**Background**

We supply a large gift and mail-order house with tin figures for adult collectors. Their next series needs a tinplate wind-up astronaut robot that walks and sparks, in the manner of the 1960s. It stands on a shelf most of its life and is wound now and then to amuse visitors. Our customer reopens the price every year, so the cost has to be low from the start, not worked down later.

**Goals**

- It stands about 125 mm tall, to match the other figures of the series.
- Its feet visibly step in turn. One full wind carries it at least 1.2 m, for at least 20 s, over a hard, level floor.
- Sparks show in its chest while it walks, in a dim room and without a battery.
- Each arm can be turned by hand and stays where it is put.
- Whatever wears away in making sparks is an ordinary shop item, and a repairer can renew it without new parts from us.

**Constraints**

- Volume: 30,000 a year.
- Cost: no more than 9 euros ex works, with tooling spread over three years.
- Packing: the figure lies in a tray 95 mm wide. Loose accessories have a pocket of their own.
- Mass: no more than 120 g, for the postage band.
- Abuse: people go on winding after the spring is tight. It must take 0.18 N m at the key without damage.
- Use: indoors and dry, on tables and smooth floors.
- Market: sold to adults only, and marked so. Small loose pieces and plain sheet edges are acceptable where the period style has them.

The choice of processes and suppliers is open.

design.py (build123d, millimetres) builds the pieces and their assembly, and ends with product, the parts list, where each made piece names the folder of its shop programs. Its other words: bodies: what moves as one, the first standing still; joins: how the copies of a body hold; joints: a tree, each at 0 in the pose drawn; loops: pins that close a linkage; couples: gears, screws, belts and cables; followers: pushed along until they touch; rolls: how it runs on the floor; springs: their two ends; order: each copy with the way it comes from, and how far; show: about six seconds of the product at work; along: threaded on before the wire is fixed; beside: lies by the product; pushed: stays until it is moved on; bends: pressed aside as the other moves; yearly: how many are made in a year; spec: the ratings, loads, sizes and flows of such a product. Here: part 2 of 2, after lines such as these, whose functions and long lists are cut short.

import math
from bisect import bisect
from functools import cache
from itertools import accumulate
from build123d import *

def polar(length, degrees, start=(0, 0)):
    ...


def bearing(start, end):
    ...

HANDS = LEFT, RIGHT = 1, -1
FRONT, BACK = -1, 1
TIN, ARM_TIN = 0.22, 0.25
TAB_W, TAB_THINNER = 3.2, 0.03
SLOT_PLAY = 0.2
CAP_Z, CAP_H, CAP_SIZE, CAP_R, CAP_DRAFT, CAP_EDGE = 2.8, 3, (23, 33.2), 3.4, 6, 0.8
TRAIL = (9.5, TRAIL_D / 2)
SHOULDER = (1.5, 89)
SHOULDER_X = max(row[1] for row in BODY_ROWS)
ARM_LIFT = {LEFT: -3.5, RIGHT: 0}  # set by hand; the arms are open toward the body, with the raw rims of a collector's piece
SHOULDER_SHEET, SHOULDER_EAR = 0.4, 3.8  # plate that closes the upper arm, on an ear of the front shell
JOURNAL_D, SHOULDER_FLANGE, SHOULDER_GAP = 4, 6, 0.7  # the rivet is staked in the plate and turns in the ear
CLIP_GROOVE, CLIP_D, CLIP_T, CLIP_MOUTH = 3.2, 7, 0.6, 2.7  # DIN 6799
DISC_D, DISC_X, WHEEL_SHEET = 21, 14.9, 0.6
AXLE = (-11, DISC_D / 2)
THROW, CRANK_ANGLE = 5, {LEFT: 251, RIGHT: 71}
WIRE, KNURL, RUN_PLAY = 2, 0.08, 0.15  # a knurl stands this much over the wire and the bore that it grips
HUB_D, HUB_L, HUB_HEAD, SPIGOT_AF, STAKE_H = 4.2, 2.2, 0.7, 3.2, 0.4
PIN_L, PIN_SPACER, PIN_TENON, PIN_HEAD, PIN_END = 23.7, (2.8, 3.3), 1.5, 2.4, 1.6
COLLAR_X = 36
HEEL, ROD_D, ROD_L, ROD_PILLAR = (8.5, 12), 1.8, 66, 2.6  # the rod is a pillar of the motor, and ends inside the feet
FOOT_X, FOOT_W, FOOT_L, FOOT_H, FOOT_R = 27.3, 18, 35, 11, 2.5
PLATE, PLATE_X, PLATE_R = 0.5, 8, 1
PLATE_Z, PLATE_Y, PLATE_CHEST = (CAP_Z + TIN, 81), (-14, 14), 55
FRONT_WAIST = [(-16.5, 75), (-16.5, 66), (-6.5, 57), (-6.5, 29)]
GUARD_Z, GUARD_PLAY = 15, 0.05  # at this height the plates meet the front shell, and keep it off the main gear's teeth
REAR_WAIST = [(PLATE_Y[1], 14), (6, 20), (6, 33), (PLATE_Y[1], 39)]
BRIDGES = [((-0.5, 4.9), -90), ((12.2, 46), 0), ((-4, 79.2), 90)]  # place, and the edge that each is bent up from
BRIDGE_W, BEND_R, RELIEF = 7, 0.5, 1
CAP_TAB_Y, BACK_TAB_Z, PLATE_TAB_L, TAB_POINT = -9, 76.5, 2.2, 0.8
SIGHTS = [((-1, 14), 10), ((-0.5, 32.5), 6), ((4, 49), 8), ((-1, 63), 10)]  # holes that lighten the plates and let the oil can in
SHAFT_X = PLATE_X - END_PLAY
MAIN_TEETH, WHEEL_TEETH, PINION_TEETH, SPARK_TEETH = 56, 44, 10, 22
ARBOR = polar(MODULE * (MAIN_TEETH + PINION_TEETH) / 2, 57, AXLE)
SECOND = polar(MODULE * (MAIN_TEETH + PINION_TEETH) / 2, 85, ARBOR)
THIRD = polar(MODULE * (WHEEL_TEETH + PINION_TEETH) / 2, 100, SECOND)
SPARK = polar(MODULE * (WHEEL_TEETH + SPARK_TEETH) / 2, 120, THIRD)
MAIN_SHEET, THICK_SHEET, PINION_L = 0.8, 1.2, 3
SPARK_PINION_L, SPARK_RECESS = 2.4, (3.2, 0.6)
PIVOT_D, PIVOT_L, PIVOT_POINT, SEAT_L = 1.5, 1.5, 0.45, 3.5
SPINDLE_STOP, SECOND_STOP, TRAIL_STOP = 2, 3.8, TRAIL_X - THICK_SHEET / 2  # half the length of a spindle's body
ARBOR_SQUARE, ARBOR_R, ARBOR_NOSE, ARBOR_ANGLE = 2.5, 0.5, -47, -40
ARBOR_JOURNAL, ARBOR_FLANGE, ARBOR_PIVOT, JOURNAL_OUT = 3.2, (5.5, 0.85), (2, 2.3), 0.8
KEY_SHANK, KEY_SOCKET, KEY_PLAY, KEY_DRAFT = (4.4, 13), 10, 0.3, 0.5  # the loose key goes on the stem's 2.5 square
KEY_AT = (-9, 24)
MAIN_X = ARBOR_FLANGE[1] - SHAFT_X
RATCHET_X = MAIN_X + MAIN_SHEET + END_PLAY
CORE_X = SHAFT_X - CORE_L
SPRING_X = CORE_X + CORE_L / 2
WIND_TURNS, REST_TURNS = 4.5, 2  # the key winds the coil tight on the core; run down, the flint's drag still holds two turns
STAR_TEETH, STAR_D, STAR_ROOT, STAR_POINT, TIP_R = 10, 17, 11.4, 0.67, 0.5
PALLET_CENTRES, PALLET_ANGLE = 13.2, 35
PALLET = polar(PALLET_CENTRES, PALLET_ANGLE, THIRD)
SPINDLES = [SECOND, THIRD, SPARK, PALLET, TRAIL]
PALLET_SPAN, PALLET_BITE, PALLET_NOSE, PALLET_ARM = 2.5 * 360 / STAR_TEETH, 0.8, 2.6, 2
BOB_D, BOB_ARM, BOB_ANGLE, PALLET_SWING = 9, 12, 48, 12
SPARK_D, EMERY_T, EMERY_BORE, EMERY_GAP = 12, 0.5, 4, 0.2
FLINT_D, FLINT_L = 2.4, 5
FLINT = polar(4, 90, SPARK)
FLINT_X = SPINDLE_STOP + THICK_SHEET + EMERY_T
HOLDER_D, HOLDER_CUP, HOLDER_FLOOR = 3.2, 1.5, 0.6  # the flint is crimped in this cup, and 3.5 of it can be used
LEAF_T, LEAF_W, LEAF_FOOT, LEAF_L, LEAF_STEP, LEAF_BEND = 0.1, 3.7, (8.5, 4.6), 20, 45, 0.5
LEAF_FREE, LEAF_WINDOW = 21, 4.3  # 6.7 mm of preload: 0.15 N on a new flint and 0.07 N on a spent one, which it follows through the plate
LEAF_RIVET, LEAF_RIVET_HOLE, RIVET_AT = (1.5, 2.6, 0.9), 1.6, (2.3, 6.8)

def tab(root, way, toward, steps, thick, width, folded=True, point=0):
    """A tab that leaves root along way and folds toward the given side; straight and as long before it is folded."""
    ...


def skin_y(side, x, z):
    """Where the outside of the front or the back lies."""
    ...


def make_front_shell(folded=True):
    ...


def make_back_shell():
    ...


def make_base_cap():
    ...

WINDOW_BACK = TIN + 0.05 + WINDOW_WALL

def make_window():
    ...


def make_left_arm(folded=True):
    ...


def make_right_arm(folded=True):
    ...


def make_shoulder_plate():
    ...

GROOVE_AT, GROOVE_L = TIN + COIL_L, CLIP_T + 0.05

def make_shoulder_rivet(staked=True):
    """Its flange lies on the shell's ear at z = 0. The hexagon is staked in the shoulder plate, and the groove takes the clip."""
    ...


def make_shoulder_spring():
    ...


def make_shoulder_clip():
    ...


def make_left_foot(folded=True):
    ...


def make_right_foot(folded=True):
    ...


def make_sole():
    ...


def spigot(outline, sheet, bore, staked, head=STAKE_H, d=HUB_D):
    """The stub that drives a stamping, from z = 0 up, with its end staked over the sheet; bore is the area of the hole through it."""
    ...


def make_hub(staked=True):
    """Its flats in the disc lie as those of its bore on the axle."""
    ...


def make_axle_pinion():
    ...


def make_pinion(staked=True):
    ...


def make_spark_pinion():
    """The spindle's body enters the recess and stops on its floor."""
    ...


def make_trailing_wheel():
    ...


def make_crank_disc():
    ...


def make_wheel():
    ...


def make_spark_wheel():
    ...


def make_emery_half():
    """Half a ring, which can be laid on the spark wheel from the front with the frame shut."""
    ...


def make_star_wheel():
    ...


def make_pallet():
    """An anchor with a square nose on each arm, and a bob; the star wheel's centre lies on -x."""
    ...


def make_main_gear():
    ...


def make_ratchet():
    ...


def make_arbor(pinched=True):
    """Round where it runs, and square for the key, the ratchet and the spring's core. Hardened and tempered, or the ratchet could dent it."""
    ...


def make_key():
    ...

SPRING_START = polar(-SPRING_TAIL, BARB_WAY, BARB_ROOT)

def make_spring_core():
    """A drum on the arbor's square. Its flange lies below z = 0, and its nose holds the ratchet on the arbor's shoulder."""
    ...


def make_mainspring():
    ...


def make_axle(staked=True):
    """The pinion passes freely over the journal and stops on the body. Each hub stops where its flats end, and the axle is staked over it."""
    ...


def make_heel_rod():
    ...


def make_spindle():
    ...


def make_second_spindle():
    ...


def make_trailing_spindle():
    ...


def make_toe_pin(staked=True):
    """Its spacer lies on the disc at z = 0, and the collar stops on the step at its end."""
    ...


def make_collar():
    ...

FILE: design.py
# Spark unit

def make_flint_holder(staked=True):
    """A cup that hangs below the leaf at z = 0, with its tail staked over it."""
    with BuildSketch() as tail:
        Circle(LEAF_RIVET[0] / 2)
    with BuildPart() as holder:
        Cylinder(HOLDER_D / 2, HOLDER_FLOOR + HOLDER_CUP, align=(Align.CENTER, Align.CENTER, Align.MAX))
        with Locations((0, 0, -HOLDER_FLOOR)):
            Cylinder(FLINT_D / 2, HOLDER_CUP, align=(Align.CENTER, Align.CENTER, Align.MAX), mode=Mode.SUBTRACT)
        add(spigot(tail.sketch, LEAF_T, 0, staked, d=PIN_HEAD))
    return holder.part


def make_flint():
    with BuildPart() as flint:
        Cylinder(FLINT_D / 2, FLINT_L, align=(Align.CENTER, Align.CENTER, Align.MIN))
        chamfer(flint.edges().filter_by(GeomType.CIRCLE), 0.1)
    return flint.part


LEAF_X = FLINT_X + FLINT_L + HOLDER_FLOOR
LEAF_ROOT, LEAF_END = (FLINT[0] + LEAF_L + LEAF_FOOT[0], FLINT[1]), 2.3
LEAF_RIVETS = [(LEAF_ROOT[0] - x, LEAF_ROOT[1]) for x in RIVET_AT]


def leaf_steps():
    """A foot, a step up to the back of the holder, and the arm."""
    rise, step = LEAF_X - PLATE_X - PLATE, math.radians(LEAF_STEP)
    slant = (rise - 2 * LEAF_BEND * (1 - math.cos(step))) / math.sin(step)
    run = slant * math.cos(step) + 2 * LEAF_BEND * math.sin(step)
    return [LEAF_FOOT[0] + 0.5, (LEAF_STEP, LEAF_BEND), slant, (-LEAF_STEP, LEAF_BEND), LEAF_L - 0.5 - run + LEAF_END]


def make_flint_spring():
    with BuildPart() as leaf:
        add(tab((0, 0, LEAF_T / 2), (1, 0, 0), (0, 0, 1), leaf_steps(), LEAF_T, LEAF_W))
        Box(*LEAF_FOOT, LEAF_T, align=(Align.MIN, Align.CENTER, Align.MIN))
        with Locations(*((x, 0) for x in (*RIVET_AT, LEAF_FOOT[0] + LEAF_L))):
            Hole(LEAF_RIVET_HOLE / 2)
    return leaf.part


def make_rivet():
    """As set, with a head at each end of the grip."""
    shank, rim, high, grip = LEAF_RIVET[0] / 2, LEAF_RIVET[1] / 2, LEAF_RIVET[2], PLATE + LEAF_T
    with BuildPart() as rivet:
        with BuildSketch(Plane.XZ):
            with BuildLine():
                Polyline((rim, 0), (shank, 0), (shank, -grip), (rim, -grip))
                TangentArc((0, high), (rim, 0), tangent=(1, 0))
                TangentArc((0, -grip - high), (rim, -grip), tangent=(1, 0))
                Line((0, high), (0, -grip - high))
            make_face()
        revolve(axis=Axis.Z)
    return rivet.part


# Motor plates: x and y are the side view's y and z

def plate_back():
    """Where the plates' shoulders bear on the inside of the back shell."""
    return min(skin_y(BACK, PLATE_X + PLATE, BACK_TAB_Z + way * TAB_W) for way in (1, -1)) - TIN - 0.03


def plate_outline(journal, rod):
    """What both plates share: the outline, with a nose behind the window, and the bearing holes. Those for the arbor and the heel rod differ."""
    (low, top), (front, rear), back = PLATE_Z, PLATE_Y, plate_back()
    nose = max(skin_y(FRONT, PLATE_X + PLATE, z) for z in (top, top - 3)) + WINDOW_BACK + 2 * SLOT_PLAY
    guard = skin_y(FRONT, PLATE_X + PLATE, GUARD_Z) + TIN + GUARD_PLAY
    holes = [(AXLE, WIRE + RUN_PLAY), (ARBOR, journal + RUN_PLAY), (HEEL, rod), *((at, PIVOT_D + RUN_PLAY) for at in SPINDLES), *SIGHTS]
    with BuildSketch() as plate:
        Polygon((front, low), (rear, low), *REAR_WAIST, (rear, PLATE_CHEST), (back - 1, PLATE_CHEST + 10), (back - 1, BACK_TAB_Z - TAB_W - 5), (back, BACK_TAB_Z - TAB_W),
                (back, top - 1), (back - 1, top), (nose, top), (nose, top - 3), *FRONT_WAIST, (guard, GUARD_Z), align=None)
        fillet(plate.vertices(), PLATE_R)
        for at, d in holes:
            with Locations(at):
                Circle(d / 2, mode=Mode.SUBTRACT)
        with Locations((FLINT[0] - LEAF_END - 0.6, FLINT[1])):  # the flint's leaf sinks into this window as the flint wears
            RectangleRounded(LEAF_L + 1, LEAF_WINDOW, 0.5, align=(Align.MIN, Align.CENTER), mode=Mode.SUBTRACT)
    return plate.sketch


def plate_tabs(hand):
    """The tabs through the base cap and the back shell, folded toward the middle: root, way and steps."""
    radius = 0.75 * PLATE
    back = skin_y(BACK, PLATE_X - PLATE_TAB_L, BACK_TAB_Z + TAB_W / 2) - plate_back() + 0.02
    return [((CAP_TAB_Y, PLATE_Z[0], PLATE / 2), (0, -1, 0), (0, 0, -hand), [TIN + PLATE / 2 - radius + 0.01, (90, radius), PLATE_TAB_L]),
            ((plate_back(), BACK_TAB_Z, PLATE / 2), (1, 0, 0), (0, 0, -hand), [back + PLATE / 2 - radius, (90, radius), PLATE_TAB_L])]


def make_left_plate(folded=True):
    with BuildPart() as plate:
        with BuildSketch():
            add(plate_outline(ARBOR_PIVOT[0], ROD_D + RUN_PLAY))
            with Locations(*(Location(at, way) for at, way in BRIDGES)):
                Rectangle(PLATE + SLOT_PLAY / 2, TAB_W + SLOT_PLAY / 2, mode=Mode.SUBTRACT)
            with Locations(*LEAF_RIVETS):
                Circle(LEAF_RIVET_HOLE / 2, mode=Mode.SUBTRACT)
        extrude(amount=PLATE)
        for root, way, toward, steps in plate_tabs(LEFT):
            add(tab(root, way, toward, steps, PLATE, TAB_W, folded, TAB_POINT))
    return plate.part


BRIDGE_BEND = BEND_R + PLATE / 2
BRIDGE_L = 2 * PLATE_X - BEND_R
BRIDGE_TAB = [0.75 * PLATE + 0.01, (90, 0.75 * PLATE), PLATE_TAB_L]


def right_plate_outline():
    """The flat of the right plate, cut back to where its bridges start to bend."""
    with BuildSketch() as plate:
        add(plate_outline(ARBOR_JOURNAL, ROD_D))
        for at, way in BRIDGES:
            with Locations(Location(polar(-BRIDGE_BEND, way, at), way)):
                Rectangle(5, BRIDGE_W + RELIEF, align=(Align.MIN, Align.CENTER), mode=Mode.SUBTRACT)
                with Locations(*((2, side * (BRIDGE_W + RELIEF) / 2) for side in (1, -1))):
                    SlotOverall(6, RELIEF, mode=Mode.SUBTRACT)
    return plate.sketch


def make_right_plate(folded=True):
    with BuildPart() as plate:
        extrude(right_plate_outline(), PLATE)
        for at, way in BRIDGES:
            out = Vector(polar(1, way))
            add(tab((*polar(-BRIDGE_BEND, way, at), PLATE / 2), out, (0, 0, 1), [(90, BRIDGE_BEND), BRIDGE_L], PLATE, BRIDGE_W))
            add(tab((*at, PLATE + 2 * PLATE_X), (0, 0, 1), -out, BRIDGE_TAB, PLATE, TAB_W, folded, TAB_POINT))
        for root, way, toward, steps in plate_tabs(RIGHT):
            add(tab(root, way, toward, steps, PLATE, TAB_W, folded, TAB_POINT))
    return plate.part


# Places

def across(x, at, degrees=0, way=LEFT):
    """The place of a piece whose z lies across the figure, at (y, z), turned about +x."""
    return Plane((x, *at), x_dir=(0, *polar(1, degrees)), z_dir=(way, 0, 0)).location


def meshed(driver, turned, count, driven, leaves=PINION_TEETH):
    """How a pinion stands so that its teeth lie in the gaps of the gear that drives it."""
    line = bearing(driver, driven)
    return line + 180 + 180 / leaves - (turned - line) * count / leaves


AXLE_TURN = meshed(ARBOR, ARBOR_ANGLE, MAIN_TEETH, AXLE)
SECOND_TURN = meshed(ARBOR, ARBOR_ANGLE, MAIN_TEETH, SECOND)
THIRD_TURN = meshed(SECOND, SECOND_TURN, WHEEL_TEETH, THIRD)
SPARK_TURN = meshed(THIRD, THIRD_TURN, WHEEL_TEETH, SPARK, SPARK_TEETH)
STAR_TURN = PALLET_ANGLE + PALLET_SPAN / 2 + 90 / STAR_TEETH
TOE_PIN = {hand: polar(THROW, CRANK_ANGLE[hand], AXLE) for hand in HANDS}
FOOT_TILT = {hand: bearing(TOE_PIN[hand], HEEL) for hand in HANDS}
PLATE_FACE = SHOULDER_X + SHOULDER_GAP

if __name__ == "__main__":
    spindle, stage_pinion, hub, gear, collar = make_spindle(), make_pinion(), make_hub(), make_wheel(), make_collar()
    disc, toe_pin, sole, shoulder_plate = make_crank_disc(), make_toe_pin(), make_sole(), make_shoulder_plate()
    shoulder_rivet, rivet, trailing_wheel = make_shoulder_rivet(), make_rivet(), make_trailing_wheel()
    coil, clip, emery_half = make_shoulder_spring(), make_shoulder_clip(), make_emery_half()
    stages = [across(-stop - STAKE_H - WHEEL_SHEET, at, turn) for stop, at, turn in ((SECOND_STOP, SECOND, SECOND_TURN), (SPINDLE_STOP, THIRD, THIRD_TURN))]
    cranks = [across(hand * DISC_X, AXLE, CRANK_ANGLE[hand], hand) for hand in HANDS]
    feet = [Location((hand * FOOT_X, *TOE_PIN[hand]), (FOOT_TILT[hand], 0, 0)) for hand in HANDS]
    assembly = Compound(children=[
        Location() * make_front_shell(),  # Front shell-1
        Location() * make_back_shell(),  # Back shell-1
        Location((0, 0, CAP_Z)) * make_base_cap(),  # Base cap-1
        Location() * make_window(),  # Window-1
        across(PLATE_FACE + SHOULDER_SHEET, SHOULDER, ARM_LIFT[LEFT]) * make_left_arm(),  # Left arm-1
        across(-PLATE_FACE - SHOULDER_SHEET, SHOULDER, ARM_LIFT[RIGHT]) * make_right_arm(),  # Right arm-1
        across(PLATE_FACE, SHOULDER, ARM_LIFT[LEFT]) * shoulder_plate,  # Shoulder plate-1
        across(-PLATE_FACE - SHOULDER_SHEET, SHOULDER, ARM_LIFT[RIGHT]) * shoulder_plate,  # Shoulder plate-2
        *[across(hand * SHOULDER_X, SHOULDER, ARM_LIFT[hand], hand) * shoulder_rivet for hand in HANDS],  # Shoulder rivet
        *[across(hand * (SHOULDER_X - GROOVE_AT), SHOULDER, 0, hand) * coil for hand in HANDS],  # Shoulder spring
        *[across(hand * (SHOULDER_X - GROOVE_AT - CLIP_T), SHOULDER, 180, hand) * clip for hand in HANDS],  # Shoulder clip
        feet[0] * make_left_foot(),  # Left foot-1
        feet[1] * make_right_foot(),  # Right foot-1
        *[place * sole for place in feet],  # Sole
        across(0, HEEL) * make_heel_rod(),  # Heel rod-1
        across(0, AXLE, CRANK_ANGLE[LEFT]) * make_axle(),  # Axle-1
        across(-SHAFT_X, AXLE, AXLE_TURN, RIGHT) * make_axle_pinion(),  # Axle pinion-1
        *[place * disc for place in cranks],  # Crank disc
        *[place * hub for place in cranks],  # Hub
        *[across(hand * (DISC_X + WHEEL_SHEET), TOE_PIN[hand], 0, hand) * toe_pin for hand in HANDS],  # Toe pin
        *[across(hand * COLLAR_X, TOE_PIN[hand], 0, hand) * collar for hand in HANDS],  # Collar
        across(PLATE_X, (0, 0)) * make_left_plate(),  # Left plate-1
        across(-PLATE_X - PLATE, (0, 0)) * make_right_plate(),  # Right plate-1
        across(0, ARBOR, ARBOR_ANGLE) * make_arbor(),  # Arbor-1
        Location((*KEY_AT, KEY_SHANK[0] / 2)) * make_key(),  # Key-1
        across(MAIN_X, ARBOR, ARBOR_ANGLE) * make_main_gear(),  # Main gear-1
        across(RATCHET_X, ARBOR, ARBOR_ANGLE) * make_ratchet(),  # Ratchet-1
        across(CORE_X, ARBOR, ARBOR_ANGLE) * make_spring_core(),  # Spring core-1
        across(SPRING_X, ARBOR, ARBOR_ANGLE) * make_mainspring(),  # Mainspring-1
        across(0, SECOND) * make_second_spindle(),  # Second spindle-1
        *[across(0, at) * spindle for at in (THIRD, SPARK, PALLET)],  # Spindle
        across(0, TRAIL) * make_trailing_spindle(),  # Trailing spindle-1
        *[across(hand * TRAIL_STOP, TRAIL, 0, hand) * trailing_wheel for hand in HANDS],  # Trailing wheel
        *[place * stage_pinion for place in stages],  # Pinion
        *[place * gear for place in stages],  # Wheel
        across(SPARK_RECESS[1] - SPINDLE_STOP, SPARK, SPARK_TURN) * make_spark_pinion(),  # Spark pinion-1
        across(SPINDLE_STOP, THIRD, STAR_TURN) * make_star_wheel(),  # Star wheel-1
        across(SPINDLE_STOP, PALLET, PALLET_ANGLE) * make_pallet(),  # Pallet-1
        across(SPINDLE_STOP, SPARK) * make_spark_wheel(),  # Spark wheel-1
        *[across(FLINT_X - EMERY_T, SPARK, turn) * emery_half for turn in (0, 180)],  # Emery half
        across(LEAF_X, FLINT) * make_flint_holder(),  # Flint holder-1
        across(FLINT_X + FLINT_L, FLINT, 0, RIGHT) * make_flint(),  # Flint-1
        across(PLATE_X + PLATE, LEAF_ROOT, 180) * make_flint_spring(),  # Flint spring-1
        *[across(PLATE_X + PLATE + LEAF_T, at) * rivet for at in LEAF_RIVETS],  # Rivet
    ])

BLUE, RED, NICKEL = "#a9c8d4 paint", "#d0201c paint", "nickel"
TINPLATE, HEADING_STEEL, BRASS = "steel DC01", "cold-heading steel C10C", "brass C260"
SHAFT_STEEL, DISC_STEEL, SPRING_STEEL = "bolt steel 23MnB4", "steel C45", "spring steel"
X_AXIS = [1, 0, 0]


def made(name, material, finish, **words):
    return {name: {"folder": name.lower().replace(" ", "_"), "material": material, "finish": finish, **words}}


def put(*copies, way=None, travel=25):
    return {"put": list(copies), **({"from": way, "travel": travel} if way else {})}


def group(name, *steps):
    return {"group": name, "steps": list(steps)}


def hinge(name, on, moves, x, at, **words):
    return {"name": name, "type": "hinge", "on": on, "moves": moves, "at": [x, *at], "axis": X_AXIS, **words}


FROM_LEFT, FROM_RIGHT = [1, 0, 0], [-1, 0, 0]
STEP_UP, WHEEL_UP, SPARK_UP = MAIN_TEETH / PINION_TEETH, WHEEL_TEETH / PINION_TEETH, WHEEL_TEETH / SPARK_TEETH
SIDES = ((1, FROM_LEFT, FROM_RIGHT, "Left"), (2, FROM_RIGHT, FROM_LEFT, "Right"))

product = {
    "name": "Clockwork tinplate astronaut",
    "yearly": 30000,
    "pieces": {
        **made("Front shell", TINPLATE, BLUE, set=True),
        **made("Back shell", TINPLATE, BLUE),
        **made("Base cap", TINPLATE, BLUE),
        **made("Window", "PC V0", "#4a1014 plastic"),
        **made("Left arm", TINPLATE, BLUE, set=True),
        **made("Right arm", TINPLATE, BLUE, set=True),
        **made("Shoulder plate", TINPLATE, BLUE),
        **made("Shoulder rivet", HEADING_STEEL, NICKEL, set=True),
        **made("Shoulder spring", SPRING_STEEL, "blackened steel"),
        **made("Left foot", TINPLATE, RED, set=True),
        **made("Right foot", TINPLATE, RED, set=True),
        **made("Sole", TINPLATE, RED),
        **made("Heel rod", HEADING_STEEL, NICKEL),
        **made("Axle", SHAFT_STEEL, NICKEL, set=True),
        **made("Axle pinion", BRASS, "brass"),
        **made("Crank disc", DISC_STEEL, NICKEL),
        **made("Hub", BRASS, "brass", set=True),
        **made("Toe pin", HEADING_STEEL, NICKEL, set=True),
        **made("Collar", HEADING_STEEL, NICKEL),
        **made("Left plate", TINPLATE, "zinc steel", set=True),
        **made("Right plate", TINPLATE, "zinc steel", set=True),
        **made("Arbor", SHAFT_STEEL, NICKEL, set=True),
        **made("Key", "zinc", NICKEL),
        **made("Main gear", TINPLATE, "zinc steel"),
        **made("Ratchet", SPRING_STEEL, "blackened steel", flexible=True),
        **made("Spring core", "acetal (POM)", "white plastic"),
        **made("Mainspring", SPRING_STEEL, "blackened steel", flexible=True),
        **made("Spindle", HEADING_STEEL, NICKEL),
        **made("Second spindle", HEADING_STEEL, NICKEL),
        **made("Trailing spindle", HEADING_STEEL, NICKEL),
        **made("Trailing wheel", TINPLATE, "zinc steel"),
        **made("Pinion", BRASS, "brass", set=True),
        **made("Spark pinion", BRASS, "brass"),
        **made("Wheel", TINPLATE, "zinc steel"),
        **made("Star wheel", DISC_STEEL, "zinc steel"),
        **made("Pallet", DISC_STEEL, "zinc steel"),
        **made("Spark wheel", TINPLATE, "zinc steel"),
        **made("Flint holder", BRASS, "brass", set=True),
        **made("Flint spring", SPRING_STEEL, "blackened steel", flexible=True),
        "Emery half": {"bought": "self-adhesive abrasive cloth, silicon carbide grit P60 in resin, cut to half a ring 11 x 4", "material": "silicon carbide on cloth", "finish": "dark grey", "grams": 0.05},
        "Flint": {"bought": "lighter flint 2.4 x 5", "material": "ferrocerium", "finish": "dark grey", "grams": 0.152},
        "Shoulder clip": {"bought": "DIN6799 3.2"},
        "Rivet": {"bought": "RIVET 1.5x0.6"},
    },
    "bodies": {
        "frame": [],
        "main gear": ["Main gear-1"],
        "arbor": ["Arbor-1", "Ratchet-1", "Spring core-1"],
        "crank": ["Axle-1", "Axle pinion-1", "Crank disc-1", "Crank disc-2", "Hub-1", "Hub-2", "Toe pin-1", "Toe pin-2", "Collar-1", "Collar-2"],
        "second wheel": ["Second spindle-1", "Pinion-1", "Wheel-1"],
        "third wheel": ["Spindle-1", "Pinion-2", "Wheel-2", "Star wheel-1"],
        "spark wheel": ["Spindle-2", "Spark pinion-1", "Spark wheel-1", "Emery half-1", "Emery half-2"],
        "pallet": ["Spindle-3", "Pallet-1"],
        "trailing wheels": ["Trailing spindle-1", "Trailing wheel-1", "Trailing wheel-2"],
        "left foot": ["Left foot-1", "Sole-1"],
        "right foot": ["Right foot-1", "Sole-2"],
        "left arm": ["Left arm-1", "Shoulder plate-1", "Shoulder rivet-1", "Shoulder clip-1"],
        "right arm": ["Right arm-1", "Shoulder plate-2", "Shoulder rivet-2", "Shoulder clip-2"],
    },
    "beside": ["Key-1"],
    # Between sheets, "stake" is a folded tab that can be opened again, as it must be to renew the flint
    "joins": [
        ["Front shell-1", "Back shell-1", "stake"], ["Window-1", "Front shell-1", "glue"],
        *([plate, other, "stake"] for plate in ("Left plate-1", "Right plate-1") for other in ("Back shell-1", "Base cap-1")),
        ["Right plate-1", "Left plate-1", "stake"], ["Heel rod-1", "Right plate-1", "press"],
        ["Flint holder-1", "Flint spring-1", "stake"], ["Flint holder-1", "Flint-1", "crimp"],
        ["Left arm-1", "Shoulder plate-1", "stake"], ["Right arm-1", "Shoulder plate-2", "stake"],
        *([f"Shoulder rivet-{k}", f"Shoulder plate-{k}", "stake"] for k in (1, 2)),
        *([f"Shoulder clip-{k}", f"Shoulder rivet-{k}", "snap"] for k in (1, 2)),
        ["Left foot-1", "Sole-1", "stake"], ["Right foot-1", "Sole-2", "stake"],
        ["Spring core-1", "Arbor-1", "press"], ["Axle pinion-1", "Axle-1", "press"],
        *(["Axle-1", f"Hub-{k}", "stake"] for k in (1, 2)),
        *([f"{piece}-{k}", f"Crank disc-{k}", "stake"] for piece in ("Hub", "Toe pin") for k in (1, 2)),
        *([f"Collar-{k}", f"Toe pin-{k}", "press"] for k in (1, 2)),
        *([f"Pinion-{k}", f"Wheel-{k}", "stake"] for k in (1, 2)),
        ["Pinion-1", "Second spindle-1", "press"], ["Pinion-2", "Spindle-1", "press"], ["Star wheel-1", "Spindle-1", "press"],
        ["Spark pinion-1", "Spindle-2", "press"], ["Spark wheel-1", "Spindle-2", "press"], *([f"Emery half-{k}", "Spark wheel-1", "glue"] for k in (1, 2)), ["Pallet-1", "Spindle-3", "press"],
        *([f"Trailing wheel-{k}", "Trailing spindle-1", "press"] for k in (1, 2)),
    ],
    "joints": [
        # Winding ends where the coil is tight, running where the flint's drag holds it; the ratchet itself turns without end
        hinge("run", "frame", "main gear", MAIN_X + MAIN_SHEET / 2, ARBOR, range=[-360 * WIND_TURNS, 0], after={"wind": 360 * WIND_TURNS}),
        hinge("wind", "main gear", "arbor", MAIN_X + MAIN_SHEET / 2, ARBOR, range=[0, 360 * WIND_TURNS], holds_by=["Ratchet-1", "Main gear-1"]),  # while a hand holds the feet
        hinge("crank", "frame", "crank", 0, AXLE),
        hinge("second wheel", "frame", "second wheel", 0, SECOND),
        hinge("third wheel", "frame", "third wheel", 0, THIRD),
        hinge("spark wheel", "frame", "spark wheel", 0, SPARK),
        hinge("pallet", "frame", "pallet", 0, PALLET, range=[-PALLET_SWING, PALLET_SWING]),
        hinge("trailing wheels", "frame", "trailing wheels", 0, TRAIL),
        hinge("left toe", "crank", "left foot", FOOT_X, TOE_PIN[LEFT]),
        hinge("right toe", "crank", "right foot", -FOOT_X, TOE_PIN[RIGHT]),
        hinge("left shoulder", "frame", "left arm", SHOULDER_X, SHOULDER, holds_by=["Shoulder rivet-1", "Front shell-1"]),
        hinge("right shoulder", "frame", "right arm", -SHOULDER_X, SHOULDER, holds_by=["Shoulder rivet-2", "Front shell-1"]),
    ],
    "loops": [{"between": [foot, "frame"], "type": "slot", "at": [hand * (FOOT_X - FOOT_W / 2 + 1), *HEEL], "axis": X_AXIS, "along": [0, *polar(1, FOOT_TILT[hand])]}
              for foot, hand in (("left foot", LEFT), ("right foot", RIGHT))],
    "couples": [
        {"follows": "crank", "drive": "run", "ratio": -STEP_UP, "between": ["Axle pinion-1", "Main gear-1"]},
        {"follows": "second wheel", "drive": "run", "ratio": -STEP_UP, "between": ["Pinion-1", "Main gear-1"]},
        {"follows": "third wheel", "drive": "second wheel", "ratio": -WHEEL_UP, "between": ["Pinion-2", "Wheel-1"]},
        {"follows": "spark wheel", "drive": "third wheel", "ratio": -SPARK_UP, "between": ["Spark pinion-1", "Wheel-2"]},
    ],
    "followers": [{"joint": "pallet", "between": ["Pallet-1", "Star wheel-1"], "pushed": True}],
    "bends": [["Ratchet-1", "Main gear-1"]],
    # The only supply is the mainspring: 11 N mm a turn, 72 N mm and 1150 MPa at most when wound, 22 N mm where the figure stops.
    # Of this the flint takes 20 (friction 0.5, 90 % a mesh), the pivots and the walk 2, and the pallet the rest.
    # A wind gives 25 turns of the axle, 1.6 m in some 25 s, from 120 rpm at the axle and 1050 at the spark wheel.
    "springs": [{"copy": "Mainspring-1", "from": ["frame", [SPRING_X, HEEL[0], HEEL[1] - ROD_PILLAR / 2]], "to": ["arbor", [SPRING_X, *polar(math.hypot(*SPRING_START), ARBOR_ANGLE + bearing((0, 0), SPRING_START), ARBOR)]]},
                *({"copy": f"Shoulder spring-{k}", "from": ["frame", [way[0] * (SHOULDER_X - TIN), *SHOULDER]], "to": [f"{side.lower()} arm", [way[0] * (SHOULDER_X - GROOVE_AT), *SHOULDER]]} for k, way, _, side in SIDES)],
    "rolls": {"along": [0, -1, 0], "driven_by": "crank",
              "wheels": [[joint, f"{piece}-{k}"] for joint, piece in (("crank", "Crank disc"), ("trailing wheels", "Trailing wheel")) for k in (1, 2)]},
    # The right plate lies on a nest, whose bores hold the shafts upright, and the mainspring goes in tied in a wire that is drawn off once the frame is shut.
    # The flint's leaf is riveted on the bare left plate, where the set and its anvil reach both ends of each rivet.
    # The left plate meets the heel rod, the axle, the pointed tabs, the arbor and the spindles one after the other. The stem's ears are pinched last.
    "order": [
        group("motor",
              put("Right plate-1"), put("Heel rod-1", way=FROM_LEFT, travel=45),
              put("Arbor-1", way=FROM_LEFT, travel=85), put("Main gear-1", way=FROM_LEFT, travel=40), put("Ratchet-1", way=FROM_LEFT, travel=40),
              group("axle", put("Axle-1"), put("Axle pinion-1", way=FROM_RIGHT)),
              group("second", put("Pinion-1"), put("Wheel-1", way=FROM_LEFT), put("Second spindle-1", way=FROM_LEFT)),
              group("third", put("Pinion-2"), put("Wheel-2", way=FROM_LEFT), put("Spindle-1", way=FROM_LEFT), put("Star wheel-1", way=FROM_LEFT)),
              group("anchor", put("Spindle-3"), put("Pallet-1", way=FROM_LEFT)),
              group("trailer", put("Trailing spindle-1"), put("Trailing wheel-1", way=FROM_LEFT), put("Trailing wheel-2", way=FROM_RIGHT)),
              group("spark", put("Spindle-2"), put("Spark pinion-1", way=FROM_RIGHT), put("Spark wheel-1", way=FROM_LEFT), put("Emery half-1", way=FROM_LEFT), put("Emery half-2", way=FROM_LEFT)),
              *(put(f"@{name}", way=FROM_LEFT, travel=85) for name in ("axle", "second", "third", "anchor", "trailer", "spark")),
              put("Spring core-1", way=FROM_LEFT, travel=40), put("Mainspring-1", way=FROM_LEFT, travel=40),
              group("striker", put("Flint spring-1"), put("Flint holder-1", way=FROM_RIGHT), put("Flint-1", way=FROM_RIGHT)),
              group("left side", put("Left plate-1"), put("@striker", way=FROM_LEFT, travel=35), put("Rivet-1", "Rivet-2", way=FROM_LEFT)),
              put("@left side", way=FROM_LEFT, travel=35)),
        put("Back shell-1"), put("@motor", way=[0, -1, 0], travel=45),
        group("front", put("Front shell-1"), put("Window-1", way=[0, 1, 0], travel=40),
              *(step for k, way, back, side in SIDES for step in (
                  group(f"{side} sleeve", put(f"Shoulder plate-{k}"), put(f"Shoulder rivet-{k}", way=back), put(f"{side} arm-1", way=way)), put(f"@{side} sleeve", way=way),
                  {"put": [f"Shoulder spring-{k}"], "path": [[8 * back[0], 0, 0], [0, 15, 0]]}, put(f"Shoulder clip-{k}", way=[0, 1, 0])))),
        put("@front", way=[0, -1, 0], travel=50),
        put("Base cap-1", way=[0, 0, -1]),
        *(step for k, way, back, side in SIDES for step in (
            group(f"{side} crank", put(f"Hub-{k}"), put(f"Crank disc-{k}", way=way), put(f"Toe pin-{k}", way=way)), put(f"@{side} crank", way=way, travel=40),
            group(f"{side} shoe", put(f"{side} foot-1"), put(f"Sole-{k}", way=[0, *polar(1, FOOT_TILT[way[0]] - 90)])), put(f"@{side} shoe", way=way, travel=35),
            put(f"Collar-{k}", way=way))),
        put("Key-1", way=[0, 0, 1]),
    ],
    "show": [
        {"move": {"wind": 360 * WIND_TURNS, "left shoulder": -45, "right shoulder": 30}, "seconds": 2.5},
        {"move": {"run": -360}, "seconds": 3.5, "steady": True},
    ],
    "spec": {
        "size": [None, None, 125],
        "grams": 90,  # an estimate from the sheet gauges
        # Means over a run, with the flint's share taken off the spring's 47 N mm: the axle can give 8 N mm when wound and next to none at the stop
        "work": [{"drive": "run", "by": "spring", "out": "crank", "travel": 360 * WIND_TURNS * STEP_UP, "newtons": 4, "rated": 27}],
        "loads": [{"joint": "wind", "newton_metres": 0.18}],  # fingers that wind on after the coil is tight
    },
}
